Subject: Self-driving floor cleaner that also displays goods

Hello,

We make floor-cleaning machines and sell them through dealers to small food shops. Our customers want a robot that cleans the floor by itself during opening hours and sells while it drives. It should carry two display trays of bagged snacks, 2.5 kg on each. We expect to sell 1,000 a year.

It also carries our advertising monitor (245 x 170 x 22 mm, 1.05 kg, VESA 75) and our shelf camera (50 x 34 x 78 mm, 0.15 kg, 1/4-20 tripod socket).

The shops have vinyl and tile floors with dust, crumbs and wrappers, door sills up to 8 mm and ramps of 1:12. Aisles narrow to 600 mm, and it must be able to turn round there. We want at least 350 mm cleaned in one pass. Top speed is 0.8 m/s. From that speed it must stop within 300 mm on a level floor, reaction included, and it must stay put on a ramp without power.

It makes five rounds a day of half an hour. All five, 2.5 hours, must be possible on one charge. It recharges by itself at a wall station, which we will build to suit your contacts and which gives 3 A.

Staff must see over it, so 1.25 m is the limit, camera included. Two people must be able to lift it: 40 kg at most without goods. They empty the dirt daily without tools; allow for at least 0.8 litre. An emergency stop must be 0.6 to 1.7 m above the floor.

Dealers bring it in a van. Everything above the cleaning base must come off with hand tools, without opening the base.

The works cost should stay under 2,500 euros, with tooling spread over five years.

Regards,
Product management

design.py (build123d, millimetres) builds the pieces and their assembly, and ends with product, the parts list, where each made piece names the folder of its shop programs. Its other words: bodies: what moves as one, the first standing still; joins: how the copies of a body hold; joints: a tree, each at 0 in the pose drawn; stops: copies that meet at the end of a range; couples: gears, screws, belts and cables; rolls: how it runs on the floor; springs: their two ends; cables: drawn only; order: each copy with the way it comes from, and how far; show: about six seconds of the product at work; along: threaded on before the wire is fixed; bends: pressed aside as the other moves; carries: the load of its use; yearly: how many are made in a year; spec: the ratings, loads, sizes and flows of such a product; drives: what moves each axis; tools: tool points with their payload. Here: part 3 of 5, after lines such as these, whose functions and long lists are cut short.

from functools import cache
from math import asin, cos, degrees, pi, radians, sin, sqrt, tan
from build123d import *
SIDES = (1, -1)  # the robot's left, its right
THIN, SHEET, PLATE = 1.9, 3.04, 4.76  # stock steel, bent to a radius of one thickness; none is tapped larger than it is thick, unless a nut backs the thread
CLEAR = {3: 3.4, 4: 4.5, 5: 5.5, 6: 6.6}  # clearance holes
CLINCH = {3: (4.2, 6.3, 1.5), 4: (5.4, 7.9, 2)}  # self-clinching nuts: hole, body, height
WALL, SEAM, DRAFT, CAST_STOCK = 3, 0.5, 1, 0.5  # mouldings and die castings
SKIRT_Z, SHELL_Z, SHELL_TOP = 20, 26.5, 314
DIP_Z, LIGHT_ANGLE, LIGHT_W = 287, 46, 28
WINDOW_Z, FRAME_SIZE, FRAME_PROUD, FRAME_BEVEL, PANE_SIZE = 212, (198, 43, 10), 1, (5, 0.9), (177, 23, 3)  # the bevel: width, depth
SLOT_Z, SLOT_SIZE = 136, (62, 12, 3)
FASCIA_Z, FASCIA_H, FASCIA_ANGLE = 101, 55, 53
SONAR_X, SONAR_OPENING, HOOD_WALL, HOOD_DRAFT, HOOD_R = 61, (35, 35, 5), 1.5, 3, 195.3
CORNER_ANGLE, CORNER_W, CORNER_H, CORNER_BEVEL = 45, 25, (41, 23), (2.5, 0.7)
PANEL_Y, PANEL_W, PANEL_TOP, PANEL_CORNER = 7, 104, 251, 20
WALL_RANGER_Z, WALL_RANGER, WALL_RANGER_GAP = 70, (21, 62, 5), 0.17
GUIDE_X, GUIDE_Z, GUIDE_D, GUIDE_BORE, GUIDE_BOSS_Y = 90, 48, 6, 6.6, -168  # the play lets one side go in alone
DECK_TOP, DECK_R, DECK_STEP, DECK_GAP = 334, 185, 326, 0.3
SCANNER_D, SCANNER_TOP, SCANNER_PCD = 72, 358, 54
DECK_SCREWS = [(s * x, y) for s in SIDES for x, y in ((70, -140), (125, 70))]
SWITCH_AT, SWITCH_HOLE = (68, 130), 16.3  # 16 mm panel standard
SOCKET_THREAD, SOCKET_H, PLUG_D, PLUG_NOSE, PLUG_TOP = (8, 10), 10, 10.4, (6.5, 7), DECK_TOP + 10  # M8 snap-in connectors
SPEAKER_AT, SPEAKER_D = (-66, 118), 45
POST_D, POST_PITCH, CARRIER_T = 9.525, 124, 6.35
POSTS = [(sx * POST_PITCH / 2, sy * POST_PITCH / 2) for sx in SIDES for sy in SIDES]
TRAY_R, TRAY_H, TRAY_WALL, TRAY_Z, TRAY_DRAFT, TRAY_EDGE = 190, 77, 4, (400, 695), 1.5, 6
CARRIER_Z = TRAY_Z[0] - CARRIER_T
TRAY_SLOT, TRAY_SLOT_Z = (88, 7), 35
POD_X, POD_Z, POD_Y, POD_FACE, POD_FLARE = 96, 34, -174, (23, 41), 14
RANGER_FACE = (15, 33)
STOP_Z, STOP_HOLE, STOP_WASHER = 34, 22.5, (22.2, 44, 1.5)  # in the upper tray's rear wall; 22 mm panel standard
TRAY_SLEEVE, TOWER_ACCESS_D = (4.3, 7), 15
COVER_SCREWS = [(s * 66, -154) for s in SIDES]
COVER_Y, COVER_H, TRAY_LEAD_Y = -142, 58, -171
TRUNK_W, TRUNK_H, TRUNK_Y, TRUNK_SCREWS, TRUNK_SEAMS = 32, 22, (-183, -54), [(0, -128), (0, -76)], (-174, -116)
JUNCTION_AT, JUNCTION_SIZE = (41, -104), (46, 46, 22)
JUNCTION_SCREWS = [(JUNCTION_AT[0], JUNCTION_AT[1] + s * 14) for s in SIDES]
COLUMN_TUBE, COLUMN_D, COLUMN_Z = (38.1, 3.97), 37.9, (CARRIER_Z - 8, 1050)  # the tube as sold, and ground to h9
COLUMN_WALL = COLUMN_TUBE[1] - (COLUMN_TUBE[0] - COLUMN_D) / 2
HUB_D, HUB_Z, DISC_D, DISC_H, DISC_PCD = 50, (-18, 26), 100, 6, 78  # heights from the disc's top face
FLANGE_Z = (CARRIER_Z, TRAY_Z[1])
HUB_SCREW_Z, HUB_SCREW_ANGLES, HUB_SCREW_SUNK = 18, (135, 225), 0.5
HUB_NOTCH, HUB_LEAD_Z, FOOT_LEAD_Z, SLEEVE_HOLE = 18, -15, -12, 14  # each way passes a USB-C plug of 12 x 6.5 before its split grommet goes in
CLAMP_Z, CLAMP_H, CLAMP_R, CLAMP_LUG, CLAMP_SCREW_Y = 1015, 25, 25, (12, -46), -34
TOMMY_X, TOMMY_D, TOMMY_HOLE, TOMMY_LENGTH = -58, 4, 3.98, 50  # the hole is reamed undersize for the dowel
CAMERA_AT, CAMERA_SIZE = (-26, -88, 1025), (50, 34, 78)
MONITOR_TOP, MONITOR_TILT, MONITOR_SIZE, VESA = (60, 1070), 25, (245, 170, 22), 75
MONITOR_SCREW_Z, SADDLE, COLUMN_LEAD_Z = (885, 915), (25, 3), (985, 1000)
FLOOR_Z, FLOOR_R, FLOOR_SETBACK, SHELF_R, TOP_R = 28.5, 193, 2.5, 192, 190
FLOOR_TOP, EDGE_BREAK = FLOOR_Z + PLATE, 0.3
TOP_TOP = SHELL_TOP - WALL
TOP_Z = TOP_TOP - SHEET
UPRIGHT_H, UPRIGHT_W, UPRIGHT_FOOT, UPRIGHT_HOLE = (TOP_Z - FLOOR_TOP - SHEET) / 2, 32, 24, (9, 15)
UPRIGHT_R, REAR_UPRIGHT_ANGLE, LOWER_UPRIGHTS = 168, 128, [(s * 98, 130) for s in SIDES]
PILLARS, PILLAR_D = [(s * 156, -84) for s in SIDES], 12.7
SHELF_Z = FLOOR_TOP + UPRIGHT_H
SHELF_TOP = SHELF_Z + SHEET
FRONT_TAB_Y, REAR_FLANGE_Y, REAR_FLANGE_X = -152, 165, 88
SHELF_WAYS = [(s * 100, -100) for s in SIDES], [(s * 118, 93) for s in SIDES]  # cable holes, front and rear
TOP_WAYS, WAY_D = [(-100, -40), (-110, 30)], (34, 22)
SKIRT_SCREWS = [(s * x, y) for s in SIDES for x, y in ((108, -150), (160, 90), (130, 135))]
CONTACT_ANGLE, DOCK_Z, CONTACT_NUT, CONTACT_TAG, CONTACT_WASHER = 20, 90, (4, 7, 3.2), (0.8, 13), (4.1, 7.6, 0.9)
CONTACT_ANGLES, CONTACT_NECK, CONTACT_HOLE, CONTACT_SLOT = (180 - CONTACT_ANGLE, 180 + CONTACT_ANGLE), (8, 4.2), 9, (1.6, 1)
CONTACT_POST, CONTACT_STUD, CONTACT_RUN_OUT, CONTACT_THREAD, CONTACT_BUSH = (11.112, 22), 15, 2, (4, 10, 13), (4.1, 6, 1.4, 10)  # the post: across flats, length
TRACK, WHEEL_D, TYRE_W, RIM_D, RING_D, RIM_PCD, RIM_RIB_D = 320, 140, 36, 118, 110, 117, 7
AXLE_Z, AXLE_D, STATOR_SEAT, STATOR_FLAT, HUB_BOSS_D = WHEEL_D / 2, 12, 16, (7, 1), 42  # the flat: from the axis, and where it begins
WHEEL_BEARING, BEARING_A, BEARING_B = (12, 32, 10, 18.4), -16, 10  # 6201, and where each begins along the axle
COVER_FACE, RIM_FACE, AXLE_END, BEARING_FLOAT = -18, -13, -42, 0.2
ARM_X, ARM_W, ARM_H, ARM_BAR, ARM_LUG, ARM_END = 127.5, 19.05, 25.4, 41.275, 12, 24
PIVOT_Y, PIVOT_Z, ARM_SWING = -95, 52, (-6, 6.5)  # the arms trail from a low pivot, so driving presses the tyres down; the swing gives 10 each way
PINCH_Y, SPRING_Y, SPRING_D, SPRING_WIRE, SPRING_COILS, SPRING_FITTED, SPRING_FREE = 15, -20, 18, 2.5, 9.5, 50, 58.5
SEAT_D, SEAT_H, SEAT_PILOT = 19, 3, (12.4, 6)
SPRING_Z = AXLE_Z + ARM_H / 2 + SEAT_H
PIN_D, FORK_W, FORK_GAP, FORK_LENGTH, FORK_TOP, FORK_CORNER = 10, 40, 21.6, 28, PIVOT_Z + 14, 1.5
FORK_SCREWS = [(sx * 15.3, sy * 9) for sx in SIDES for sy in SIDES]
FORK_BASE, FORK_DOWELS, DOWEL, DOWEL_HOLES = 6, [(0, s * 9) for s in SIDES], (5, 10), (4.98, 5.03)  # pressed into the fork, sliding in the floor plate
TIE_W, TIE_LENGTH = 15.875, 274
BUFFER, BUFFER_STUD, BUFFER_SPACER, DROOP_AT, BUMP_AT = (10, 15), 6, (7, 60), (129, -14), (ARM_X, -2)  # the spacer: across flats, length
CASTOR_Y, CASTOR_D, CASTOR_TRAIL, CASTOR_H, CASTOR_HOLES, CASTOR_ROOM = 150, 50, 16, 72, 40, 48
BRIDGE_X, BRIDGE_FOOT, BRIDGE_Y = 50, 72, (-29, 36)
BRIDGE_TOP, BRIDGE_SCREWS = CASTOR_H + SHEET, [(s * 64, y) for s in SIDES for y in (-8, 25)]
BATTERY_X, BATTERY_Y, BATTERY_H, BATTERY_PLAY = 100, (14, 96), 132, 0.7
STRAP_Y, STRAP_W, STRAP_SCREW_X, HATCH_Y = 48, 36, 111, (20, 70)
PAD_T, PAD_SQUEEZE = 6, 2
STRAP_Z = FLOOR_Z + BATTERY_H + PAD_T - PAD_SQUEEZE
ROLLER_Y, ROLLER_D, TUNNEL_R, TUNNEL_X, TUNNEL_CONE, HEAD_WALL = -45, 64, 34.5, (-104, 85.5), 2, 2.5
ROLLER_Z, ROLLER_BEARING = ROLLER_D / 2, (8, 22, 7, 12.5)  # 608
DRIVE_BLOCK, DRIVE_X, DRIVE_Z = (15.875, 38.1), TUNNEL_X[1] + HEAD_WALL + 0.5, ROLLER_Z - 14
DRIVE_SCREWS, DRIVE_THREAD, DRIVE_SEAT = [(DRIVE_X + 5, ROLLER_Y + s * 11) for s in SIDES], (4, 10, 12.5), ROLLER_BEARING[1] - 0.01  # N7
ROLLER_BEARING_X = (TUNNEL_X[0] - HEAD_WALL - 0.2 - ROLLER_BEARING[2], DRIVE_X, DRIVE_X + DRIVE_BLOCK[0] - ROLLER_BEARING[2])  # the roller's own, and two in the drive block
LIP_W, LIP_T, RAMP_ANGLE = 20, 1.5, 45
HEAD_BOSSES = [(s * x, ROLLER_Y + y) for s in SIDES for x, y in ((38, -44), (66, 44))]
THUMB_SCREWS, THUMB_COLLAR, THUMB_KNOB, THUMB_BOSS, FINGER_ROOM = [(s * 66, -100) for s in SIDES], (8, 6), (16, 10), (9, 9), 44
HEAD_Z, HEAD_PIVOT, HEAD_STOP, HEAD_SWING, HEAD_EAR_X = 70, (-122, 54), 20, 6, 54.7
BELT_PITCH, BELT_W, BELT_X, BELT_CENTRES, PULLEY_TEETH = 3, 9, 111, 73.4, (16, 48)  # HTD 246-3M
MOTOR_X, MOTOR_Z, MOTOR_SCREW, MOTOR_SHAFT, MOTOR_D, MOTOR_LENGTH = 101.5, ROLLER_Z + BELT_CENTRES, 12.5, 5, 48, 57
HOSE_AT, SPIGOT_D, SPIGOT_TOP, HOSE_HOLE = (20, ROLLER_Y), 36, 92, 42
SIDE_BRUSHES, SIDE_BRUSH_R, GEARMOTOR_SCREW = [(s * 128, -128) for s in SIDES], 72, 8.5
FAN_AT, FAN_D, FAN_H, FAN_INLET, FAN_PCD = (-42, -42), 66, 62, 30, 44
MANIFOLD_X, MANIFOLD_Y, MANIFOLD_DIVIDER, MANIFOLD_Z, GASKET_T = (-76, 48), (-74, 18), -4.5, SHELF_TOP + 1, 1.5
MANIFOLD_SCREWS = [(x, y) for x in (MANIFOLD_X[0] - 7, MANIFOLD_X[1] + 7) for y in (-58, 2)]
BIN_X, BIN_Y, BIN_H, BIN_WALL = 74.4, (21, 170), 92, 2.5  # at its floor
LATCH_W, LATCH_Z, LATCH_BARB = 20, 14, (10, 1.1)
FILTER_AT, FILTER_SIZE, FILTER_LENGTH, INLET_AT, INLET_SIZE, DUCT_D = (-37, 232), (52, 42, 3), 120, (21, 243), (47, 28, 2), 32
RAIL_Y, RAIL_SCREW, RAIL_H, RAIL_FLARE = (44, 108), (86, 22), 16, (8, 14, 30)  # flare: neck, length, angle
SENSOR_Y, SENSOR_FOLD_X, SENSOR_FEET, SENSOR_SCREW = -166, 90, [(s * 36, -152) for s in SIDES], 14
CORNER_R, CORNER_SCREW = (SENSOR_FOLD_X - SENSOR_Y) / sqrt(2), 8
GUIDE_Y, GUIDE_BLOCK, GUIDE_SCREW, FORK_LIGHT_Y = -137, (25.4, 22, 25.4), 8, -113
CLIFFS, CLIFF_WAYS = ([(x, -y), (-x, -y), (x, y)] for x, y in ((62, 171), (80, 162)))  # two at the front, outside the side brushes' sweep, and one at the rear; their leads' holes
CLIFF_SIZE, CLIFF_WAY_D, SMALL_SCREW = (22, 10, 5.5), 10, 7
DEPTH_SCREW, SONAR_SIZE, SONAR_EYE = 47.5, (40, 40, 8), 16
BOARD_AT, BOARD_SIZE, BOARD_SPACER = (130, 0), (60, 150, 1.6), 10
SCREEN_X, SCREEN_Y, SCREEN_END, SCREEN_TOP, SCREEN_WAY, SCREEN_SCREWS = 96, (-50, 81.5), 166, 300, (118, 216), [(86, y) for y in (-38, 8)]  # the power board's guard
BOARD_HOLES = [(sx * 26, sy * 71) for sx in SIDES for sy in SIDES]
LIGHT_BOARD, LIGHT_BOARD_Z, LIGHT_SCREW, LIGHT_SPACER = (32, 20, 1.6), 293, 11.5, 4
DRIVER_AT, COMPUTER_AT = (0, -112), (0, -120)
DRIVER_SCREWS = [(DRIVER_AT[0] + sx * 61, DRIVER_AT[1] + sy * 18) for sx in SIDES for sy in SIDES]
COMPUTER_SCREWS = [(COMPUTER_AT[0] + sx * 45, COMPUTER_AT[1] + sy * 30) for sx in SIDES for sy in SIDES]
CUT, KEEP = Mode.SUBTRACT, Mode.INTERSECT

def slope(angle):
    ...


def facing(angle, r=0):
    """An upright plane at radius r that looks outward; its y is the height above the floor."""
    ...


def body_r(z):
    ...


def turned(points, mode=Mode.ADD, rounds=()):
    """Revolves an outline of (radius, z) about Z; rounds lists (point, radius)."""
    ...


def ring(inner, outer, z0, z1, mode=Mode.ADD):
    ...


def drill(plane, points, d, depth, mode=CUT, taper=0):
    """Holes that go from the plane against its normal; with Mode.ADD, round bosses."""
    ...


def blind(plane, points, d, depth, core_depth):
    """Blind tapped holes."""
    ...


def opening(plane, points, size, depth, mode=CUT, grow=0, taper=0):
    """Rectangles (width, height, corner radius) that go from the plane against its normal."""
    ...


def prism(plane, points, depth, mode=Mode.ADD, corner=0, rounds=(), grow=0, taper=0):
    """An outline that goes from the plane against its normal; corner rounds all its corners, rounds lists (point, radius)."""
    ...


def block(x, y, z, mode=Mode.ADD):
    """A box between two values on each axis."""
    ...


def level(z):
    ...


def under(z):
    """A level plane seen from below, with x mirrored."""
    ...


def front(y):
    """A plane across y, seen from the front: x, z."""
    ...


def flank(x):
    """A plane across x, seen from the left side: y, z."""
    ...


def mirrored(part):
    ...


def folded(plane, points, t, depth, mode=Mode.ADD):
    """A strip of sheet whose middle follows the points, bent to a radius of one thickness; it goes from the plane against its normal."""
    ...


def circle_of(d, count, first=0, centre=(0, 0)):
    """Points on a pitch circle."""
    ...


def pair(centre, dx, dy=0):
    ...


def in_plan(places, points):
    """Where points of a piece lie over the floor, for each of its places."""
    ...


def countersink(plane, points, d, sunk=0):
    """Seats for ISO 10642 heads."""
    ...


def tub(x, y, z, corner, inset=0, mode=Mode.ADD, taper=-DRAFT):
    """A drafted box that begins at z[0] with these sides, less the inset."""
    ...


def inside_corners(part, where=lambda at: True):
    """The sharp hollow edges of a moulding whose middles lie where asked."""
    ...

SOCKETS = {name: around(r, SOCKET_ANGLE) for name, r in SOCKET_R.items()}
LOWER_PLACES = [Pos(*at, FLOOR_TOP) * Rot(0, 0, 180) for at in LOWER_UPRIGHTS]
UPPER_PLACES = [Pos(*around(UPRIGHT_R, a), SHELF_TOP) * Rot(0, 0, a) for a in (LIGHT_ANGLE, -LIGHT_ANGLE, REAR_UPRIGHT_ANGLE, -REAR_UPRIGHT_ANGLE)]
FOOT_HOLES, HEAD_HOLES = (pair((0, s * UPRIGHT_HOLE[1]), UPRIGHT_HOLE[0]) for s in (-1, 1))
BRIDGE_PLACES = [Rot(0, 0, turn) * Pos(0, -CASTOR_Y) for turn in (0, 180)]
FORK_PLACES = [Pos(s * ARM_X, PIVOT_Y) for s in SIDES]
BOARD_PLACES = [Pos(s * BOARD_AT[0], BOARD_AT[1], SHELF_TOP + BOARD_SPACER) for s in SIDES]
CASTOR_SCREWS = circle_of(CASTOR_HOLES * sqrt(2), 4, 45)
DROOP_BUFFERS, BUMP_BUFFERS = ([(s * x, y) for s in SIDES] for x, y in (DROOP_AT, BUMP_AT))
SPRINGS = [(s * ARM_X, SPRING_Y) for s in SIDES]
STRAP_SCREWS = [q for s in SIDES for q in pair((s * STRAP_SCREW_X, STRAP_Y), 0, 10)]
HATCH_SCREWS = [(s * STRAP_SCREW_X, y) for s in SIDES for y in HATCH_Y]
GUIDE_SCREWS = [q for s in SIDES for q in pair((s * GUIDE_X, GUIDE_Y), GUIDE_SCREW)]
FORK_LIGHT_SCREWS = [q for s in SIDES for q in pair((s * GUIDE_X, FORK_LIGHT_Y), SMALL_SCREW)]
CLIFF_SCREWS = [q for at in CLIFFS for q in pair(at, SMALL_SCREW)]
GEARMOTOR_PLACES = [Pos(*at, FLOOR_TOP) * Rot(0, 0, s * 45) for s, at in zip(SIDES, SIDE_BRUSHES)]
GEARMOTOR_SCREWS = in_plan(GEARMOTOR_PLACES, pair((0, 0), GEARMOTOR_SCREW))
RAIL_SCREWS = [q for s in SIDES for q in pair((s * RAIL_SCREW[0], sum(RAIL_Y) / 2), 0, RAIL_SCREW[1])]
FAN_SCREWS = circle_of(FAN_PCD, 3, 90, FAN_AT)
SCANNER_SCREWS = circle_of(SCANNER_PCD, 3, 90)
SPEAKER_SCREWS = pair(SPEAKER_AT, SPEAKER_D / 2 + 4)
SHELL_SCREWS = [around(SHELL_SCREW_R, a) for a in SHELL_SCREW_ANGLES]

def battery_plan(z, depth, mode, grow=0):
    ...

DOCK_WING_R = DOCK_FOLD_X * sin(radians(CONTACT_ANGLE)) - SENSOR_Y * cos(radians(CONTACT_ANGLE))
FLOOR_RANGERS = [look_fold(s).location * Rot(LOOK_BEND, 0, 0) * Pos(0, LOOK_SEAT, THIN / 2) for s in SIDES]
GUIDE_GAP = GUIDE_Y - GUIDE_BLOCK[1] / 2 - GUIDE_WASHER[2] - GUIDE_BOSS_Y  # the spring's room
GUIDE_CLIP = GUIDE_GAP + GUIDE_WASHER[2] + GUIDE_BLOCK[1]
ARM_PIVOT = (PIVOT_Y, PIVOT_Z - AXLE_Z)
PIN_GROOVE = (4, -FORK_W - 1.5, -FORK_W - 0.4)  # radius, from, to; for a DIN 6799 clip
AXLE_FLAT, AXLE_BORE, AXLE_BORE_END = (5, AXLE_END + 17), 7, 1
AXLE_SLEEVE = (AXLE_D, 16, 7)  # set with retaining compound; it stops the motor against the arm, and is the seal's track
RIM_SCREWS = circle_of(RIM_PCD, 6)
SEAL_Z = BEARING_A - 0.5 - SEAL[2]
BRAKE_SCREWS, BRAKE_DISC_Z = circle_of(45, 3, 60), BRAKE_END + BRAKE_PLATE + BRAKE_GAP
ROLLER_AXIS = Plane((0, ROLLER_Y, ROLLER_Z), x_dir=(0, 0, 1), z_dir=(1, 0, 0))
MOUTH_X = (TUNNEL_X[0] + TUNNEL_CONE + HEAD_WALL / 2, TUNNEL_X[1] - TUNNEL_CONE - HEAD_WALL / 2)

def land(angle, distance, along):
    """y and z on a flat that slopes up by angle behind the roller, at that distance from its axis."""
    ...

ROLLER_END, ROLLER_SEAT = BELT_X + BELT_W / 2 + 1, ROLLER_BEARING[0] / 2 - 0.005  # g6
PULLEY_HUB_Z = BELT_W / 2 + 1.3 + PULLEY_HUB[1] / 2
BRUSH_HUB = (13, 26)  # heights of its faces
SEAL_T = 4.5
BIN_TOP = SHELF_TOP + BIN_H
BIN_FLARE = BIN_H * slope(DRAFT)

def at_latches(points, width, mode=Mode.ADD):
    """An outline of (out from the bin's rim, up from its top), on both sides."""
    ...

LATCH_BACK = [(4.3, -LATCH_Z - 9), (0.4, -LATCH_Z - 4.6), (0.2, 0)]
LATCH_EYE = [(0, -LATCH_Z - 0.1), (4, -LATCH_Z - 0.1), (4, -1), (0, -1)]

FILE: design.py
def make_bin_lid():
    """A loop on each side snaps over a barb of the bin; its flared tab lets go under about 7 N."""
    with BuildPart() as p:
        x, y = (-BIN_X - BIN_FLARE, BIN_X + BIN_FLARE), (BIN_Y[0] - BIN_FLARE, BIN_Y[1] + BIN_FLARE)
        tub(x, y, (BIN_TOP, BIN_TOP + BIN_WALL), 6 + BIN_FLARE, taper=DRAFT)
        tub(x, y, (BIN_TOP, BIN_TOP - 6), 6 + BIN_FLARE, BIN_WALL + 0.15, taper=DRAFT)
        tub(x, y, (BIN_TOP, BIN_TOP - 6), 6 + BIN_FLARE, BIN_WALL + 2.1, CUT)
        at_latches([(-1, 0), (-1, BIN_WALL), (1.9, BIN_WALL), (2.2, -LATCH_Z - 4), (5.5, -LATCH_Z - 8), *LATCH_BACK], LATCH_W)
        at_latches(LATCH_EYE, LATCH_BARB[0] + 1, CUT)
    return p.part


def make_filter():
    """A hollow cartridge, pleated on four sides (0.11 m2) inside a mesh that keeps wrappers off; its soft frame plugs into the bin's outlet."""
    with BuildPart() as p:
        (x, z), (w, h, r) = FILTER_AT, FILTER_SIZE
        y = BIN_Y[0] - (z + h / 2 + 3 - SHELF_TOP) * slope(DRAFT)
        opening(front(y), [FILTER_AT], FILTER_SIZE, 8, Mode.ADD, grow=0.4)
        opening(front(y - 1.2), [FILTER_AT], FILTER_SIZE, 1.2, Mode.ADD, grow=2.5)
        opening(front(y), [FILTER_AT], FILTER_SIZE, FILTER_LENGTH, Mode.ADD, grow=-0.5)
        opening(front(y - 1.2), [FILTER_AT], (w - 20, h - 20, r), FILTER_LENGTH - 2)
        opening(front(y + 9), [(x + 5 * k, z + s * h / 2) for k in range(-3, 4) for s in SIDES], (2.6, 17, 1), FILTER_LENGTH - 12)
        opening(front(y + 9), [(x + s * w / 2, z + 5 * k) for k in range(-2, 3) for s in SIDES], (17, 2.6, 1), FILTER_LENGTH - 12)
    return p.part


# ---------------------------------------------------------------- Tower

TRAY_SCREWS, CARRIER_SCREWS = circle_of(DISC_PCD, 4, 45), circle_of(DISC_PCD, 4)


POST_H, POST_CHAMFER, POST_THREAD = CARRIER_Z - TOP_TOP, 0.3, (6, 13, 17)
POST_STUD, POST_FLATS = (6, 15, 9.4, 1.3), (8, 50, 60)  # the stud: thread, length, head, its height; the flats: across, from, to, higher than the scanner


def tapped_rod(d, length):
    with BuildPart() as p:
        ring(0, d / 2, 0, length)
        chamfer(p.edges().filter_by(GeomType.CIRCLE), POST_CHAMFER)
        for plane in (under(0), level(length)):
            blind(plane, [(0, 0)], *POST_THREAD)
    return p.part


def make_post():
    """It screws on to a stud of the top plate, so it comes off without opening the base."""
    with BuildPart() as p:
        add(tapped_rod(POST_D, POST_H))
        across, low, high = POST_FLATS
        for s in SIDES:
            block((s * across / 2, s * POST_D), (-POST_D, POST_D), (low, high), CUT)
    return p.part


def make_pillar():
    """Carries the shelf between an arm's fork and its wheel."""
    return tapped_rod(PILLAR_D, UPRIGHT_H)


def make_carrier(sunk=True):
    with BuildPart() as p:
        reach = POST_PITCH / 2 + 11
        opening(level(CARRIER_T), [(0, 0)], (2 * reach, 2 * reach, 11), CARRIER_T, Mode.ADD)
        opening(level(CARRIER_T), [(0, -reach)], (TRUNK_W + 6, 2 * (reach - DISC_D / 2 - 1), 5), CARRIER_T)
        drill(level(CARRIER_T), [(0, 0)], HUB_D + 2, CARRIER_T)
        drill(level(CARRIER_T), TRAY_SCREWS, CLEAR[4], CARRIER_T)
        for d, points in ((6, POSTS), (5, CARRIER_SCREWS)):
            drill(level(CARRIER_T), points, CLEAR[d], CARRIER_T)
            if sunk:
                countersink(level(CARRIER_T), points, d)
    return p.part


FLANGE_BORE = COLUMN_D / 2 + 0.05


def hub_r(z):
    return HUB_D / 2 - max(z, -DISC_H - z) * slope(DRAFT)


def make_flange(stock=0):
    """With stock, the die casting."""
    with BuildPart() as p:
        bore, disc, (low, high) = FLANGE_BORE, DISC_D / 2, HUB_Z
        outside = [(hub_r(low), low), (HUB_D / 2, -DISC_H), (disc - 0.2, -DISC_H), (disc, 0), (HUB_D / 2, 0), (hub_r(high), high)]
        inside = [(bore - stock / 2, high), (bore - 1.6 * stock, 0), (bore - stock / 2, low)] if stock else [(bore, high), (bore, low)]
        turned([*outside, (bore + 0.5, high), (inside[0][0], high - 0.5), *inside[1:-1], (inside[-1][0], low + 0.5), (bore + 0.5, low)], rounds=[(outside[k], 1) for k in (0, 2, 5)] + [(outside[k], 0.8) for k in (1, 4)])
        notch = HUB_NOTCH / 2  # for the leads, front and rear
        prism(front(-disc), [(-notch - 0.5, low - 1), (notch + 0.5, low - 1), (notch, -DISC_H), (-notch, -DISC_H)], DISC_D, CUT)
        if not stock:
            drill(level(0), TRAY_SCREWS, 4, DISC_H)
            drill(level(0), CARRIER_SCREWS, 5, DISC_H)
            for angle in HUB_SCREW_ANGLES:
                drill(facing(angle, HUB_D / 2), [(0, HUB_SCREW_Z)], CLEAR[4], 10)
                countersink(facing(angle, hub_r(HUB_SCREW_Z)), [(0, HUB_SCREW_Z)], 4, HUB_SCREW_SUNK)
    return p.part


COLUMN_WAYS = [(a, FLANGE_Z[1] + HUB_LEAD_Z) for a in (0, 180)] + list(zip((180, 0), COLUMN_LEAD_Z))  # angle and height of each cable hole; all leads leave by the open foot


def column_holes():
    """Angle, height and diameter: tapped holes, then cable holes."""
    tapped = [(a, z + HUB_SCREW_Z, 4) for z in FLANGE_Z for a in HUB_SCREW_ANGLES] + [(180, z, 4) for z in MONITOR_SCREW_Z]
    return tapped + [(*way, SLEEVE_HOLE) for way in COLUMN_WAYS]


def make_column():
    with BuildPart() as p:
        ring(COLUMN_D / 2 - COLUMN_WALL, COLUMN_D / 2, *COLUMN_Z)
        for angle, z, d in column_holes():
            drill(facing(angle, COLUMN_D / 2), [(0, z)], d, 8)
    return p.part


def tray_r(z):
    return TRAY_R - (TRAY_H - z) * slope(TRAY_DRAFT)


def tray_body(inset, top=TRAY_H, mode=Mode.ADD):
    corner = (tray_r(inset) - inset, inset)
    turned([(0, inset), corner, (tray_r(top) - inset, top), (0, top)], mode, [(corner, TRAY_EDGE - inset)])


POD_ANGLE, POD_LEAD_D = degrees(asin(POD_X / tray_r(POD_Z))), 10
TRAY_HUB_HOLE = HUB_D + 2
TRAY_HOLES = [(TRAY_SLEEVE[1] + 0.2, TRAY_SCREWS), (CLEAR[3], COVER_SCREWS + TRUNK_SCREWS), (10, [(0, TRAY_LEAD_Y)])]
LOWER_TRAY_HOLES = [(CLEAR[3], JUNCTION_SCREWS), (TOWER_ACCESS_D, POSTS)]  # the tower's four screws come out through the large ones, which are plugged
UPPER_TRAY_HOLES = [(d, [(-x, -y) for x, y in points]) for d, points in TRAY_HOLES[1:]]  # for the stop button's cover, lead and trunking


@cache
def tray_bowl():
    with BuildPart() as p:
        tray_body(0)
        tray_body(TRAY_WALL, mode=CUT)
        opening(flank(200), [(0, TRAY_SLOT_Z)], (*TRAY_SLOT, TRAY_SLOT[1] / 2 - 0.01), 400)
        for s in SIDES:
            drill(facing(s * POD_ANGLE, TRAY_R + 2), [(0, POD_Z)], POD_LEAD_D, 10)
        for d, points in [(TRAY_HUB_HOLE, [(0, 0)]), *TRAY_HOLES]:
            drill(level(TRAY_WALL), points, d, TRAY_WALL)
    return p.part

def make_upper_tray():
    with BuildPart() as p:
        add(tray_bowl())
        for d, points in UPPER_TRAY_HOLES:
            drill(level(TRAY_WALL), points, d, TRAY_WALL)
        drill(facing(180, TRAY_R + 2), [(0, STOP_Z)], STOP_HOLE, 10)
    return p.part


def make_tray_ring():
    """Spreads the four screws over the tray's floor; they tighten on steel sleeves, not on the plastic."""
    with BuildPart() as p:
        ring(TRAY_HUB_HOLE / 2, DISC_D / 2, 0, THIN)
        drill(level(THIN), TRAY_SCREWS, CLEAR[4], THIN)
    return p.part


def make_lower_tray():
    with BuildPart() as p:
        add(tray_bowl())
        for d, points in LOWER_TRAY_HOLES:
            drill(level(TRAY_WALL), points, d, TRAY_WALL)
        countersink(level(TRAY_WALL), JUNCTION_SCREWS, 3)
    return p.part


def pod_body(inset, mode=Mode.ADD):
    w, h = (v - 2 * inset * (1 - slope(POD_FLARE)) for v in POD_FACE)
    with BuildSketch(front(POD_Y + inset), mode=Mode.PRIVATE) as face:
        with Locations((POD_X, POD_Z)):
            SlotOverall(h, w, rotation=90)
    return extrude(face.sketch, amount=-35, taper=-POD_FLARE, mode=mode)


def ranger_body(grow, depth, mode):
    with BuildSketch(front(POD_Y), mode=Mode.PRIVATE) as face:
        with Locations((POD_X, POD_Z)):
            SlotOverall(RANGER_FACE[1] + 2 * grow, RANGER_FACE[0] + 2 * grow, rotation=90)
    return extrude(face.sketch, amount=-depth, mode=mode)


@cache
def make_left_pod():
    with BuildPart() as p:
        pod_body(0)
        fillet(p.faces().sort_by(Axis.Y)[0].edges(), 1.5)
        pod_body(2, CUT)
        ranger_body(0.05, 2, CUT)
        tray_body(0, mode=CUT)
    return p.part


def make_right_pod():
    return mirrored(make_left_pod())


def make_tray_ranger():
    with BuildPart() as p:
        ranger_body(0, 6, Mode.ADD)
    return p.part


def make_lead_cover():
    """Keeps the goods off the rangers' leads and off the stop button's contacts."""
    with BuildPart() as p:
        y, low, high, half = COVER_Y - THIN / 2, TRAY_WALL + THIN / 2, COVER_H - THIN / 2, 104
        folded(flank(half), [(y - 20, low), (y, low), (y, high), (-TRAY_R, high)], THIN, 2 * half)
        ring(tray_r(COVER_H) - TRAY_WALL - 2, 250, COVER_H - THIN - 1, COVER_H + 1, CUT)
        ring(tray_r(0) - TRAY_EDGE - 1, 250, 0, TRAY_WALL + THIN + 1, CUT)
        drill(level(TRAY_WALL + THIN), COVER_SCREWS, CLINCH[3][0], THIN)
    return p.part


def trunking_notches(mode):
    """The leads' ways, in the rear end and toward the junction box."""
    floor = 2.5 - TRUNK_H
    notch = [(-6.3, 1), (-5, floor), (5, floor), (6.3, 1)]
    prism(front(TRUNK_Y[1] - 4), notch, 6, mode)
    prism(flank(TRUNK_W / 2 + 2), [(JUNCTION_AT[1] + 2.6 * u, z) for u, z in notch], 5, mode)


def make_trunking():
    with BuildPart() as p:
        x, wall = (-TRUNK_W / 2, TRUNK_W / 2), 2
        tub(x, TRUNK_Y, (0, -TRUNK_H), 4, taper=DRAFT)
        tub(x, TRUNK_Y, (0, wall - TRUNK_H), 4, wall, CUT, DRAFT)
        drill(level(0), TRUNK_SCREWS, 5.8, TRUNK_H - 1, Mode.ADD, -DRAFT)
        fillet(inside_corners(p.part), wall / 2)
        drill(level(0), TRUNK_SCREWS, 2.45, 11, taper=0.6)
        trunking_notches(CUT)
        for y in TRUNK_SEAMS:
            prism(flank(TRUNK_W), [(y - 0.7, -TRUNK_H), (y + 0.7, -TRUNK_H), (y + 0.3, 0.5 - TRUNK_H), (y - 0.3, 0.5 - TRUNK_H)], 2 * TRUNK_W, CUT)
    return p.part


def make_junction_box():
    with BuildPart() as p:
        opening(level(0), [JUNCTION_AT], (*JUNCTION_SIZE[:2], 3), JUNCTION_SIZE[2], Mode.ADD)
        drill(level(0), JUNCTION_SCREWS, 3, 8)
    return p.part


CLAMP_STEP, CLAMP_BORE, CLAMP_SLIT, CLAMP_PAD_R = CAMERA_AT[2] - CLAMP_Z, COLUMN_D + 0.05, 2, 13


def clamp_plan():
    """The ring with its two lugs and the camera's arm."""
    with BuildSketch(mode=Mode.PRIVATE) as plan:
        x, y = CLAMP_LUG
        Circle(CLAMP_R)
        Polygon((-x, 0), (-x, y), (x, y), (x, 0), align=None)
        cx, cy = CAMERA_AT[:2]
        Polygon((-x, y + 4), (cx - CLAMP_PAD_R, cy), (cx - CLAMP_PAD_R, cy - CLAMP_PAD_R), (cx + CLAMP_PAD_R, cy - CLAMP_PAD_R), (cx + CLAMP_PAD_R, cy), (-2, y - 14), (-2, y + 4), align=None)
        fillet([v for v in plan.vertices() if v.Y < 0], 5)
    return plan.sketch


def make_camera_clamp():
    with BuildPart() as p:
        extrude(clamp_plan(), amount=CLAMP_H)
        block((-60, 60), (-120, CLAMP_LUG[1]), (CLAMP_STEP, CLAMP_H), CUT)
        drill(level(CLAMP_H), [(0, 0)], CLAMP_BORE, CLAMP_H)
        block((-CLAMP_SLIT / 2, CLAMP_SLIT / 2), (CLAMP_LUG[1] - 6, 0), (0, CLAMP_H), CUT)
        drill(flank(0), [(CLAMP_SCREW_Y, CLAMP_H / 2)], CLEAR[6], CLAMP_LUG[0])
        drill(flank(CLAMP_LUG[0]), [(CLAMP_SCREW_Y, CLAMP_H / 2)], 6, CLAMP_LUG[0])
        drill(level(CLAMP_STEP), [CAMERA_AT[:2]], CLEAR[6], CLAMP_STEP)  # 1/4-20 tripod screw
    return p.part


TOMMY_Z = -TOMMY_X - CLAMP_LUG[0]  # along the screw, from its shoulder


def clamp_screw_outline():
    r = 4.65
    return [(0, -24), (2.3, -24), (3, -23.3), (3, 0), (r, 0), (r, 7), (3, 11), (3, TOMMY_Z - 9), (r, TOMMY_Z - 6), (r, TOMMY_Z + 5), (4, TOMMY_Z + 6), (0, TOMMY_Z + 6)]


def make_clamp_screw():
    with BuildPart() as p:
        turned(clamp_screw_outline())
        drill(flank(5), [(0, TOMMY_Z)], TOMMY_HOLE, 10)
    return p.part


def make_column_cap():
    with BuildPart() as p:
        r = COLUMN_D / 2
        turned([(r - 0.5, -9), (r + 2.5, -9), (r + 2.5, 8), (0, 8), (0, 0), (r - 0.5, 0)], rounds=[((r + 2.5, 8), 7)])
    return p.part


def make_camera():
    with BuildPart() as p:
        w, d, h = CAMERA_SIZE
        opening(level(h), [(0, 0)], (w, d, 6), h, Mode.ADD)
        fillet(p.edges().group_by(Axis.Z)[-1], 2)
        drill(front(-d / 2 - 2), [(0, h - 12)], 15, 3, Mode.ADD)
        drill(front(-d / 2 - 2), [(0, h - 12)], 8, 1.5)
        drill(under(0), [(0, 0)], 6.35, 8)  # 1/4-20 tripod thread
    return p.part


MONITOR_DOWN = Vector(0, sin(radians(MONITOR_TILT)), -cos(radians(MONITOR_TILT)))
MONITOR_BACK = Plane(Vector(0, *MONITOR_TOP) + MONITOR_DOWN * MONITOR_SIZE[1] / 2, x_dir=(1, 0, 0), z_dir=(0, MONITOR_DOWN.Z, -MONITOR_DOWN.Y))
VESA_HOLES = circle_of(VESA * sqrt(2), 4, 45)  # VESA MIS-D 75


def make_monitor():
    with BuildPart() as p:
        w, h, t = MONITOR_SIZE
        opening(level(0), [(0, 0)], (w, h, 8), t, Mode.ADD)
        fillet(p.edges().group_by(Axis.Z)[-1], 4)
        opening(level(0), pair((0, 0), w / 2 - 16), (2, h - 12, 0.8), 1)  # seams of the back
        opening(under(-t), [(0, 0)], (w - 24, h - 28, 1), 1)
        drill(level(0), VESA_HOLES, 4, 8)
    return p.part


def make_screen():
    with BuildPart() as p:
        w, h, t = MONITOR_SIZE
        opening(level(1 - t), [(0, 0)], (w - 24.2, h - 28.2, 1), 1, Mode.ADD)
    return p.part


SADDLE_Y = COLUMN_D / 2 + SADDLE[1]


def make_saddle():
    """Seats the flat bracket on the round column."""
    with BuildPart() as p:
        drill(front(SADDLE_Y - 8), [(0, 0)], SADDLE[0], 8, Mode.ADD)
        ring(0, COLUMN_D / 2, -SADDLE[0], SADDLE[0], CUT)
        drill(front(0), [(0, 0)], CLEAR[4], SADDLE_Y)
    return p.part


def make_monitor_bracket():
    with BuildPart() as p:
        reach, neck, y = VESA / 2 + 10, 20, SADDLE_Y + SHEET / 2
        top, knee = (tuple(MONITOR_BACK.from_local_coords((0, v, SHEET / 2)))[1:] for v in (reach - 4, -reach - 14))
        folded(flank(neck), [top, knee, (y, knee[1]), (y, MONITOR_SCREW_Z[0] - 10)], SHEET, 2 * neck)
        opening(MONITOR_BACK.offset(SHEET), [(0, 0)], (2 * reach, 2 * reach, 8), SHEET, Mode.ADD)
        drill(MONITOR_BACK.offset(SHEET), VESA_HOLES, CLEAR[4], SHEET)
        drill(front(SADDLE_Y), [(0, z) for z in MONITOR_SCREW_Z], CLEAR[4], SHEET)
    return p.part


BAG_ROWS = [(0, 112, 68, 0), (0.18, 142, 72, 4), (0.45, 190, 72, 21), (0.72, 228, 46, 41), (0.92, 244, 6, 55), (1, 248, 3, 60)]  # share of the height, width, thickness, lean


@cache
def make_bag(height):
    with BuildPart() as p:
        for share, w, t, lean in BAG_ROWS:
            with BuildSketch(level(share * height)):
                with Locations((0, -lean)):
                    Ellipse(w / 2, t / 2)
        loft()
    return p.part


# ---------------------------------------------------------------- Bought units and standard parts

def make_unit(size, holes=(), d=3, corner=2):
    """A cased unit that stands on z = 0 and takes its screws there."""
    with BuildPart() as p:
        opening(level(size[2]), [(0, 0)], (*size[:2], corner), size[2], Mode.ADD)
        if holes:
            drill(under(0), holes, d, min(size[2] - 1, 2 * d))
    return p.part


def make_sonar():
    with BuildPart() as p:
        add(make_unit(SONAR_SIZE, pair((0, 0), SENSOR_SCREW)))
        drill(level(SONAR_SIZE[2] + 4), [(0, 0)], SONAR_EYE, 4, Mode.ADD)
        drill(level(SONAR_SIZE[2] + 4), [(0, 0)], SONAR_EYE - 3, 1)
    return p.part


def make_depth_camera():
    with BuildPart() as p:
        add(make_unit((124, 29, 26), pair((0, 0), DEPTH_SCREW), 4, 12))
        drill(level(26), [(x, 0) for x in (-47.5, -12, 18, 47.5)], 9, 1)
    return p.part


def make_cliff_sensor():
    with BuildPart() as p:
        add(make_unit(CLIFF_SIZE))
        drill(level(CLIFF_SIZE[2]), pair((0, 0), SMALL_SCREW), CLEAR[3], CLIFF_SIZE[2])
    return p.part


def make_wall_ranger():
    with BuildPart() as p:
        opening(level(0), [(0, 0)], WALL_RANGER, 11, Mode.ADD)
    return p.part


def make_light_barrier():
    with BuildPart() as p:
        add(make_unit((22, 8, 21), pair((0, 0), SMALL_SCREW), corner=1))
        block((-4, 4), (-5, 5), (9, 22), CUT)
    return p.part


def make_battery():
    with BuildPart() as p:
        battery_plan(BATTERY_H, BATTERY_H, Mode.ADD)
        fillet(p.edges().group_by(Axis.Z)[-1], 3)
    return p.part


def make_driver():
    with BuildPart() as p:
        opening(level(2), [DRIVER_AT], (134, 56, 3), 2, Mode.ADD)
        opening(level(26), [DRIVER_AT], (108, 56, 2), 24, Mode.ADD)
        opening(level(26), [(DRIVER_AT[0] + k * 9, DRIVER_AT[1]) for k in range(-5, 6)], (5, 60, 1), 6)
        drill(level(2), DRIVER_SCREWS, CLEAR[3], 2)
    return p.part


def make_computer():
    with BuildPart() as p:
        add(make_unit((110, 80, 30), [(x - COMPUTER_AT[0], y - COMPUTER_AT[1]) for x, y in COMPUTER_SCREWS], corner=4))
        opening(level(30), [(k * 8, 0) for k in range(-5, 6)], (4.5, 84, 1), 8)
    return p.part


SCANNER_SPLIT = DECK_TOP + 1


def make_scanner_base():
    with BuildPart() as p:
        ring(0, SCANNER_D / 2 - 1, TOP_TOP, SCANNER_SPLIT)
        drill(level(SCANNER_SPLIT), [(0, 0)], 20.1, 8)
        drill(under(TOP_TOP), [(-x, y) for x, y in SCANNER_SCREWS], 3, 6)
    return p.part


def make_scanner_head():
    with BuildPart() as p:
        r = SCANNER_D / 2
        turned([(0, SCANNER_SPLIT - 8), (10, SCANNER_SPLIT - 8), (10, SCANNER_SPLIT + 0.5), (r, SCANNER_SPLIT + 0.5), (r, SCANNER_TOP - 2), (r - 20, SCANNER_TOP), (0, SCANNER_TOP)], rounds=[((r, SCANNER_TOP - 2), 4)])
        drill(front(-r), pair((0, SCANNER_SPLIT + 11), 9), 10, 6)  # laser and receiver
    return p.part


def make_speaker():
    with BuildPart() as p:
        opening(level(2), [(0, 0)], (SPEAKER_D + 16, 12, 5), 2, Mode.ADD)
        turned([(0, 0), (SPEAKER_D / 2, 0), (SPEAKER_D / 2, 18), (SPEAKER_D / 2 - 3, 18), (6, 12), (0, 13)])
        drill(level(2), pair((0, 0), SPEAKER_D / 2 + 4), CLEAR[3], 2)
    return p.part


def make_stop_button():
    with BuildPart() as p:
        turned([(0, -34), (10, -34), (10, -14), (11, -14), (11, 0), (14, 0), (14, 8), (9, 8), (9, 13), (20, 13), (20, 22), (0, 24)], rounds=[((20, 22), 4)])
    return p.part


def make_main_switch():
    with BuildPart() as p:
        turned([(0, -30), (7, -30), (7, -12), (8, -12), (8, 0), (9.5, 0), (9, 1.5), (6, 1.5), (6, 2.5), (0, 2.5)])
    return p.part


def make_switch_plug():
    """It is pushed on the switch's tail from the doorway."""
    with BuildPart() as p:
        turned([(0, -38), (8.5, -38), (8.5, -24), (6.98, -24), (6.98, -30), (0, -30)])
    return p.part


def plug_nose(grow):
    """The outline of a deck plug's nose with its bead, from the tip up to the socket's mouth."""
    r, tip = PLUG_NOSE[0] / 2 + grow, SOCKET_H - PLUG_NOSE[1] - grow
    return [(0, tip), (r, tip), (r, tip + 2), (r + 0.4, tip + 3), (r + 0.4, tip + 3.6 + 2 * grow), (r, tip + 4 + 2 * grow), (r, SOCKET_H)]


def make_deck_socket():
    with BuildPart() as p:
        d, length = SOCKET_THREAD
        turned([(0, -length), (d / 2, -length), (d / 2, 0), (6, 0), (6, 2), (5, 2), (5, SOCKET_H), *plug_nose(0.03)[::-1]])
    return p.part


def make_deck_plug():
    with BuildPart() as p:
        top = PLUG_TOP - TOP_TOP
        turned([*plug_nose(0), (PLUG_D / 2, SOCKET_H), (PLUG_D / 2, top - 2), (2.5, top), (0, top)])
    return p.part


def make_board(size, holes):
    with BuildPart() as p:
        opening(level(size[2]), [(0, 0)], (*size[:2], 2), size[2], Mode.ADD)
        drill(level(size[2]), holes, 3.2, size[2])
    return p.part


def make_power_board():
    return make_board(BOARD_SIZE, BOARD_HOLES)


def make_control_board():
    return make_board(BOARD_SIZE, BOARD_HOLES)


def make_light_board():
    return make_board(LIGHT_BOARD, pair((0, 0), LIGHT_SCREW))


HEADS = {"ISO4762": {3: (5.5, 3), 4: (7, 4), 5: (8.5, 5), 6: (10, 6)}, "ISO7380": {3: (5.7, 1.65), 4: (7.6, 2.2), 5: (9.5, 2.75), 6: (10.5, 3.3)}, "TAPPING": {2.9: (5.5, 2.4), 3.5: (6.6, 2.9)}}


@cache
def make_screw(name):
    """A screw by its standard and size, such as ISO4762 M4x8."""
    standard, size = name.split()
    d, length = map(float, size.lstrip("M").split("x"))
    shank = [(0, -length), (0.38 * d, -length), (d / 2, 0.12 * d - length)]
    with BuildPart() as p:
        if standard in HEADS:
            across, top = HEADS[standard][d]
            crown = [(across / 2, 0.9 * top), (0.45 * across, top)] if standard == "ISO4762" else [(across / 2, 0.15 * top), (0.42 * across, 0.6 * top), (0.25 * across, top)]
            turned([*shank, (d / 2, 0), (across / 2, 0), *crown, (0, top)])
        else:
            top = 0
            turned([*shank, *([(d / 2, -0.62 * d), (1.12 * d, 0)] if standard == "ISO10642" else [(d / 2, 0)]), (0, 0)])
        with BuildSketch(level(top)):
            RegularPolygon(d * (0.4 if standard == "ISO4762" else 0.28), 6, major_radius=False)
        extrude(amount=-0.4 * d, mode=CUT)
    return p.part


def make_headed(d, length, head, high, shoulder=(0, 0)):
    """Shoulder, thumb and tripod screws."""
    with BuildPart() as p:
        ring(0, d / 2, -length, 0)
        if shoulder[1]:
            ring(0, shoulder[0] / 2, 0, shoulder[1])
        ring(0, head / 2, shoulder[1], shoulder[1] + high)
        chamfer(p.edges().group_by(Axis.Z)[-1] + p.edges().group_by(Axis.Z)[0], 0.5)
    return p.part


def make_thumb_screw():
    """Its collar brings the knob out below the skirt; the slot takes a coin."""
    with BuildPart() as p:
        (across, high), top = THUMB_KNOB, THUMB_COLLAR[1] + THUMB_KNOB[1]
        add(make_headed(4, 8, across, high, THUMB_COLLAR))
        drill(level(top), circle_of(across + 1, 12, 15), 2.6, high)
        block((-across, across), (-1, 1), (top - 2.5, top), CUT)
    return p.part


def make_sleeve(bore, outside, length, flange=None):
    """Rings, spacers, washers, inserts and bushes, from z = 0 up; a flange lies under z = 0."""
    with BuildPart() as p:
        ring(bore / 2, outside / 2, 0, length)
        if flange:
            ring(bore / 2, flange / 2, -1, 0)
    return p.part


def make_nut(d, across, high):
    with BuildPart() as p:
        with BuildSketch():
            RegularPolygon(across / 2, 6, major_radius=False)
            Circle(d / 2, mode=CUT)
        extrude(amount=high)
    return p.part


def make_lock_nut():
    """ISO 7040 M5, with its nylon ring."""
    with BuildPart() as p:
        add(make_nut(5, 8, 4.7))
        turned([(2.5, 4.7), (3.75, 4.7), (3.2, 6.2), (2.5, 6.2)])
    return p.part


def make_clinch_nut(d):
    with BuildPart() as p:
        hole, body, high = CLINCH[d]
        ring(d / 2, hole / 2, -0.9, 0)
        ring(d / 2, body / 2, 0, high)
    return p.part


def make_clip(groove, outside, t):
    with BuildPart() as p:
        ring(groove / 2, outside / 2, 0, t)
        prism(level(t), [(0, -0.42 * groove), (outside, -0.42 * groove), (outside, 0.42 * groove), (0, 0.42 * groove)], t, CUT)
    return p.part


def make_buffer():
    with BuildPart() as p:
        ring(0, BUFFER[0] / 2, 0, BUFFER[1])
        ring(0, 2, -BUFFER_STUD, 0)
    return p.part


def make_buffer_spacer():
    with BuildPart() as p:
        add(make_nut(4, *BUFFER_SPACER))
        ring(0, 2, 10, BUFFER_SPACER[1] - 10)
    return p.part


def make_insert():
    with BuildPart() as p:
        ring(2, 2.5, -6, 0)
    return p.part


# ---------------------------------------------------------------- Where each copy lies

def on(plane, points=((0, 0),)):
    return [plane.location * Pos(*point) for point in points]


def above(z, points):
    return on(level(z), points)


def below(z, points):
    return [Pos(*point, z) * Rot(180, 0, 0) for point in points]


def outward(s, x, y, z):
    """Its z points out of the side s, and its x up."""
    return Plane((s * x, y, z), x_dir=(0, 0, 1), z_dir=(s, 0, 0)).location


def each(places, others):
    return [place * other for place in places for other in others]


HERE, FLIP, REAR = [Location()], Rot(180, 0, 0), Rot(0, 0, 180)
WHEELS = [outward(s, TRACK / 2, 0, AXLE_Z) for s in SIDES]
ARMS = [Pos(s * ARM_X, 0, AXLE_Z) for s in SIDES]
PINS = [outward(s, ARM_X + FORK_W / 2, PIVOT_Y, PIVOT_Z) for s in SIDES]
CASTORS = [Pos(0, s * -CASTOR_Y) for s in SIDES]
TRAYS = [Pos(0, 0, z) for z in TRAY_Z]
DUCTS = TRAYS + [TRAYS[1] * REAR]  # where a lead cover stands over a trunking
STOP = facing(180, tray_r(STOP_Z)).location * Pos(0, TRAY_Z[1] + STOP_Z) * Rot(TRAY_DRAFT, 0, 0)
FLANGES = [Pos(0, 0, z) for z in FLANGE_Z]
ROLLER, MOTOR = ROLLER_AXIS.location, outward(1, MOTOR_X, ROLLER_Y, MOTOR_Z)
GUIDES = [Plane((s * GUIDE_X, GUIDE_BOSS_Y, GUIDE_Z), x_dir=(0, 0, -1), z_dir=(0, 1, 0)).location for s in SIDES]
SONARS = on(front(SENSOR_Y), pair((0, FASCIA_Z), SONAR_X))
DOCKS = on(front(SENSOR_Y), [(0, SLOT_Z)]) + each([REAR], on(front(SENSOR_Y), [(0, DOCK_Z)]))  # the front one finds the beacon, the rear one steers on to the dock
CORNERS = [facing(s * CORNER_ANGLE, CORNER_R).location * Pos(0, FASCIA_Z + 2) for s in SIDES]
LIGHTS = [facing(s * LIGHT_ANGLE, UPRIGHT_R + PLATE / 2).location * Pos(0, LIGHT_BOARD_Z) for s in SIDES]
WINGS = [facing(a, DOCK_WING_R).location * Pos(0, DOCK_Z) for a in CONTACT_ANGLES]
CONTACT_SEATS = each(WINGS, [Pos(0, 0, -SHEET - 1) * FLIP])  # from there inward: nut, tag, spring washer, nut
TAG_Z = CONTACT_NUT[2]
DEPTH_CAMERA = on(front(FRONT_TAB_Y), [(0, WINDOW_Z)])
FAN = Pos(*FAN_AT, SHELF_Z)
MONITOR = MONITOR_BACK.location
TOMMY = outward(-1, CLAMP_LUG[0], CLAMP_SCREW_Y, CLAMP_Z + CLAMP_H / 2) * Rot(0, 0, 12)
SHOULDER, BAG_R, BAG_H = 5, 98, (244, 208)
BAGS = {"Orange bag": (0, (38, 218)), "Large blue bag": (0, (128, 308)), "Blue bag": (1, (38, 128, 218)), "Green bag": (1, (308,))}  # tray, angles


def behind(places, t, dx):
    """Two screws that go from behind a sheet into each unit."""
    return each(places, below(-t, pair((0, 0), dx)))


PLACES = {
    # frame
    "Floor plate": HERE, "Shelf": HERE, "Top plate": HERE, "Upright": LOWER_PLACES + UPPER_PLACES, "Castor bridge": BRIDGE_PLACES,
    "Foot screw": each(LOWER_PLACES, below(-PLATE, FOOT_HOLES)), "Shelf screw": each(UPPER_PLACES, below(-SHEET, FOOT_HOLES)),
    "Plate screw": each(LOWER_PLACES + UPPER_PLACES, above(UPRIGHT_H + SHEET, HEAD_HOLES)),
    "Pillar": above(FLOOR_TOP, PILLARS), "Pillar screw": below(FLOOR_Z, PILLARS) + above(SHELF_TOP, PILLARS),
    "Bridge screw": each(BRIDGE_PLACES, above(FLOOR_TOP + SHEET, BRIDGE_SCREWS)),
    "Castor plate": CASTORS, "Castor fork": CASTORS, "Castor wheel": each(CASTORS, [outward(1, 0, CASTOR_TRAIL, CASTOR_D / 2)]),
    "Castor screw": each(CASTORS, above(BRIDGE_TOP, CASTOR_SCREWS)), "Castor nut": each(CASTORS, below(CASTOR_H - 2.5, CASTOR_SCREWS)),
    "Front grommet": below(SHELF_TOP, SHELF_WAYS[0]), "Plate grommet": below(SHELF_TOP, SHELF_WAYS[1]) + below(TOP_TOP, TOP_WAYS) + on(front(SCREEN_Y[1] + THIN / 2), [SCREEN_WAY]),
    "Battery": [Pos(0, 0, FLOOR_Z)], "Battery hatch": HERE, "Hatch screw": below(FLOOR_Z - SHEET, HATCH_SCREWS),
    "Battery pad": [Pos(0, STRAP_Y, STRAP_Z - PAD_T)], "Battery strap": HERE, "Strap screw": above(FLOOR_TOP + THIN, STRAP_SCREWS),
    # drive modules
    "Axle": WHEELS, "Stator": WHEELS, "Encoder board": WHEELS, "Rim": WHEELS, "Magnet ring": WHEELS, "Wheel cover": WHEELS, "Encoder ring": WHEELS, "Tyre": WHEELS,
    "Wheel bearing inner": each(WHEELS, [Pos(0, 0, BEARING_A), Pos(0, 0, BEARING_B)]), "Wheel bearing outer": each(WHEELS, [Pos(0, 0, BEARING_A), Pos(0, 0, BEARING_B)]),
    "Axle seal": each(WHEELS, [Pos(0, 0, SEAL_Z)]), "Rim screw": each(WHEELS, below(COVER_FACE, RIM_SCREWS)),
    "Brake field": WHEELS, "Brake lining": WHEELS, "Brake screw": each(WHEELS, above(5, BRAKE_SCREWS)), "Axle sleeve": each(WHEELS, [Pos(0, 0, BEARING_A - AXLE_SLEEVE[2])]),
    "Tie bar": [Pos(0, PIVOT_Y, AXLE_Z + ARM_H / 2)], "Tie screw": each(ARMS, [Pos(0, PIVOT_Y, ARM_H / 2 + TIE_W)]), "Fork dowel": above(FLOOR_TOP - 4, in_plan(FORK_PLACES, FORK_DOWELS)),
    "Arm": ARMS, "Pinch screw": each(ARMS, [Pos(0, PINCH_Y, ARM_H / 2)]), "Axle set screw": each(ARMS, [Pos(0, 0, AXLE_FLAT[0] + 6)]),
    "Arm bush": each(ARMS, [outward(s, ARM_W / 2, *ARM_PIVOT) * FLIP for s in SIDES]),
    "Fork": FORK_PLACES, "Fork screw": below(FLOOR_Z, in_plan(FORK_PLACES, FORK_SCREWS)), "Pivot pin": PINS, "Pivot clip": each(PINS, [Pos(0, 0, PIN_GROOVE[1] + 0.05) * Rot(0, 0, 180)]),
    "Spring seat": above(SPRING_Z - SEAT_H, SPRINGS), "Wheel spring": above(SPRING_Z, SPRINGS), "Spring post": above(SHELF_Z, SPRINGS), "Spring screw": above(SHELF_TOP, SPRINGS),
    "Buffer": above(FLOOR_TOP, DROOP_BUFFERS) + below(SHELF_Z - BUFFER_SPACER[1], BUMP_BUFFERS), "Buffer spacer": below(SHELF_Z, BUMP_BUFFERS), "Buffer screw": above(SHELF_TOP, BUMP_BUFFERS),
    # brush head
    "Head frame": HERE, "Brush housing": HERE, "Brush guard": HERE, "Housing screw": above(HEAD_Z + THIN, HEAD_BOSSES),
    "Brush lip": [Pos(sum(MOUTH_X) / 2, *land(RAMP_ANGLE, TUNNEL_R, -0.7)) * Rot(RAMP_ANGLE, 0, 0)], "Drive block": HERE, "Drive block screw": above(HEAD_Z + THIN, DRIVE_SCREWS), "Pulley spacer": [ROLLER * Pos(0, 0, DRIVE_X + DRIVE_BLOCK[0] + 0.05)],
    "Guard insert": above(ROLLER_Z + 6, THUMB_SCREWS), "Thumb screw": below(ROLLER_Z - HEAD_WALL, THUMB_SCREWS),
    "Head bush": [outward(s, HEAD_EAR_X, *HEAD_PIVOT) for s in SIDES],
    "Shoulder screw": [outward(s, BRIDGE_X + SHEET, HEAD_PIVOT[0] - back, HEAD_PIVOT[1]) for back in (0, HEAD_STOP) for s in SIDES],
    "Shoulder nut": [outward(s, BRIDGE_X, HEAD_PIVOT[0] - back, HEAD_PIVOT[1]) * FLIP for back in (0, HEAD_STOP) for s in SIDES],
    "Roller shaft": [ROLLER], "Roller": [ROLLER], "Roller pulley": [ROLLER * Pos(0, 0, BELT_X)], "Belt": [ROLLER * Pos(0, 0, BELT_X)],
    "Pulley set screw": [ROLLER * Pos(ROLLER_SEAT + 8, 0, BELT_X) * Rot(0, 90, 0)], "Motor set screw": [MOTOR * Pos(MOTOR_SHAFT / 2 + 4, 0, BELT_X + PULLEY_HUB_Z - MOTOR_X) * Rot(0, 90, 0)],
    "Roller bearing inner": [ROLLER * Pos(0, 0, x) for x in ROLLER_BEARING_X], "Roller bearing outer": [ROLLER * Pos(0, 0, x) for x in ROLLER_BEARING_X],
    "Roller motor": [MOTOR], "Roller motor shaft": [MOTOR], "Motor pulley": [MOTOR * Pos(0, 0, BELT_X - MOTOR_X)], "Motor screw": each([MOTOR], above(THIN, pair((0, 0), 0, MOTOR_SCREW))),
    # side brushes
    "Gearmotor": GEARMOTOR_PLACES, "Gearmotor screw": below(FLOOR_Z, GEARMOTOR_SCREWS), "Felt washer": above(BRUSH_HUB[1], SIDE_BRUSHES),
    "Gearmotor shaft": [Pos(*at) * Rot(0, 0, turn) for at, turn in zip(SIDE_BRUSHES, (-55, -125))], "Side brush": [Pos(*at) * Rot(0, 0, turn) for at, turn in zip(SIDE_BRUSHES, (-55, -125))],

    "Brush screw": below(BRUSH_HUB[0], SIDE_BRUSHES),
    # air path
    "Hose": [Pos(*HOSE_AT)], "Fan": [FAN], "Impeller": [FAN], "Exhaust foam": [FAN], "Fan screw": above(SHELF_TOP, FAN_SCREWS),
    "Manifold gasket": HERE, "Manifold": HERE, "Manifold screw": above(MANIFOLD_Z + WALL, MANIFOLD_SCREWS),
    "Bin seal": [Pos(0, MANIFOLD_Y[1], MANIFOLD_Z) * Rot(90 + DRAFT, 0, 0) * Pos(0, 0, -SEAL_T)],
    "Bin rail": [Pos(0, sum(RAIL_Y) / 2, SHELF_TOP) * Rot(0, 0, turn) for turn in (0, 180)], "Rail screw": above(SHELF_TOP + THIN, RAIL_SCREWS),
    "Bin": HERE, "Bin lid": HERE, "Filter": HERE,
    # bumper
    "Bumper": HERE, "Bumper insert": GUIDES, "Guide pin": GUIDES, "Bumper spring": GUIDES, "Guide washer": each(GUIDES, [Pos(0, 0, GUIDE_GAP)]), "Guide clip": each(GUIDES, [Pos(0, 0, GUIDE_CLIP)]),
    "Guide block": above(FLOOR_TOP, pair((0, GUIDE_Y), GUIDE_X)), "Guide screw": above(FLOOR_TOP + GUIDE_BLOCK[2], GUIDE_SCREWS),
    "Light barrier": above(FLOOR_TOP, pair((0, FORK_LIGHT_Y), GUIDE_X)), "Barrier screw": below(FLOOR_Z, FORK_LIGHT_SCREWS),
    # sensors and boards
    "Cliff sensor": below(FLOOR_Z, CLIFFS), "Cliff screw": below(FLOOR_Z - CLIFF_SIZE[2], CLIFF_SCREWS), "Floor grommet": below(FLOOR_TOP, CLIFF_WAYS),
    "Ranger bracket": HERE, "Floor ranger": FLOOR_RANGERS, "Ranger screw": behind(FLOOR_RANGERS, THIN, SMALL_SCREW),
    "Sensor bracket": HERE, "Bracket screw": above(BRIDGE_TOP + THIN, SENSOR_FEET), "Sonar": SONARS, "Dock receiver": DOCKS, "Corner ranger": CORNERS,
    "Sonar hood": [Pos(0, 0, FASCIA_Z) * Rot(0, 90 - 90 * s, 0) for s in SIDES], "Sensor screw": behind(CORNERS, THIN, CORNER_SCREW) + behind(SONARS + DOCKS[:1], THIN, SENSOR_SCREW),
    "Dock bracket": [REAR], "Dock screw": behind(DOCKS[1:], SHEET, SENSOR_SCREW) + each([REAR], above(BRIDGE_TOP + SHEET, SENSOR_FEET)),
    "Depth camera": DEPTH_CAMERA, "Depth camera screw": behind(DEPTH_CAMERA, SHEET + THIN, DEPTH_SCREW),
    "Wall ranger": [Plane((s * (body_r(WALL_RANGER_Z) - 0.5), PANEL_Y, WALL_RANGER_Z), x_dir=(0, s, 0), z_dir=(s, 0, 0)).location for s in SIDES],
    "Power board": BOARD_PLACES[:1], "Control board": BOARD_PLACES[1:], "Board guard": HERE, "Board guard screw": above(SHELF_TOP + THIN, SCREEN_SCREWS),
    "Board spacer": each(BOARD_PLACES, above(-BOARD_SPACER, BOARD_HOLES)), "Board screw": each(BOARD_PLACES, above(BOARD_SIZE[2], BOARD_HOLES)),
    "Light board": each(LIGHTS, [Pos(0, 0, LIGHT_SPACER)]), "Light spacer": each(LIGHTS, above(0, pair((0, 0), LIGHT_SCREW))),
    "Light screw": each(LIGHTS, above(LIGHT_SPACER + LIGHT_BOARD[2], pair((0, 0), LIGHT_SCREW))),
    "Wheel driver": [Pos(0, 0, SHELF_TOP)], "Driver screw": above(SHELF_TOP + 2, DRIVER_SCREWS),
    "Computer": below(TOP_Z, [COMPUTER_AT]), "Computer screw": above(TOP_TOP, COMPUTER_SCREWS),
    "Scanner base": HERE, "Scanner head": HERE, "Scanner screw": below(TOP_Z, SCANNER_SCREWS),
    "Speaker": above(TOP_TOP, [SPEAKER_AT]), "Speaker screw": above(TOP_TOP + 2, SPEAKER_SCREWS),
    "Stop washer": [STOP], "Stop button": [STOP * Pos(0, 0, STOP_WASHER[2])], "Stop nut": [STOP * Pos(0, 0, -TRAY_WALL - 0.57) * FLIP],
    "Main switch": above(DECK_TOP, [SWITCH_AT]), "Switch nut": below(DECK_TOP - WALL, [SWITCH_AT]), "Switch plug": above(DECK_TOP, [SWITCH_AT]),
    "Deck socket": above(TOP_TOP, SOCKETS.values()), "Socket nut": below(TOP_Z, SOCKETS.values()), "Deck plug": above(TOP_TOP, SOCKETS.values()),
    # skin
    "Skirt": HERE, "Skirt screw": below(FLOOR_Z - 2.5, SKIRT_SCREWS), "Charge contact": each(WINGS, [Pos(0, 0, 1 + CONTACT_POST[1])]),
    "Contact post": each(WINGS, [Pos(0, 0, 1)]), "Contact bush": each(WINGS, [FLIP]) + each(WINGS, [Pos(0, 0, -SHEET)]),
    "Contact nut": [seat * Pos(0, 0, z) for z in (0, TAG_Z + CONTACT_TAG[0] + CONTACT_WASHER[2]) for seat in CONTACT_SEATS],
    "Contact tag": each(CONTACT_SEATS, [Pos(0, 0, TAG_Z)]), "Contact washer": each(CONTACT_SEATS, [Pos(0, 0, TAG_Z + CONTACT_TAG[0])]),
    "Shell": HERE, "Shell screw": above(SHELL_TOP, SHELL_SCREWS), "Deck": HERE, "Deck screw": above(TOP_TOP + 2.5, DECK_SCREWS),
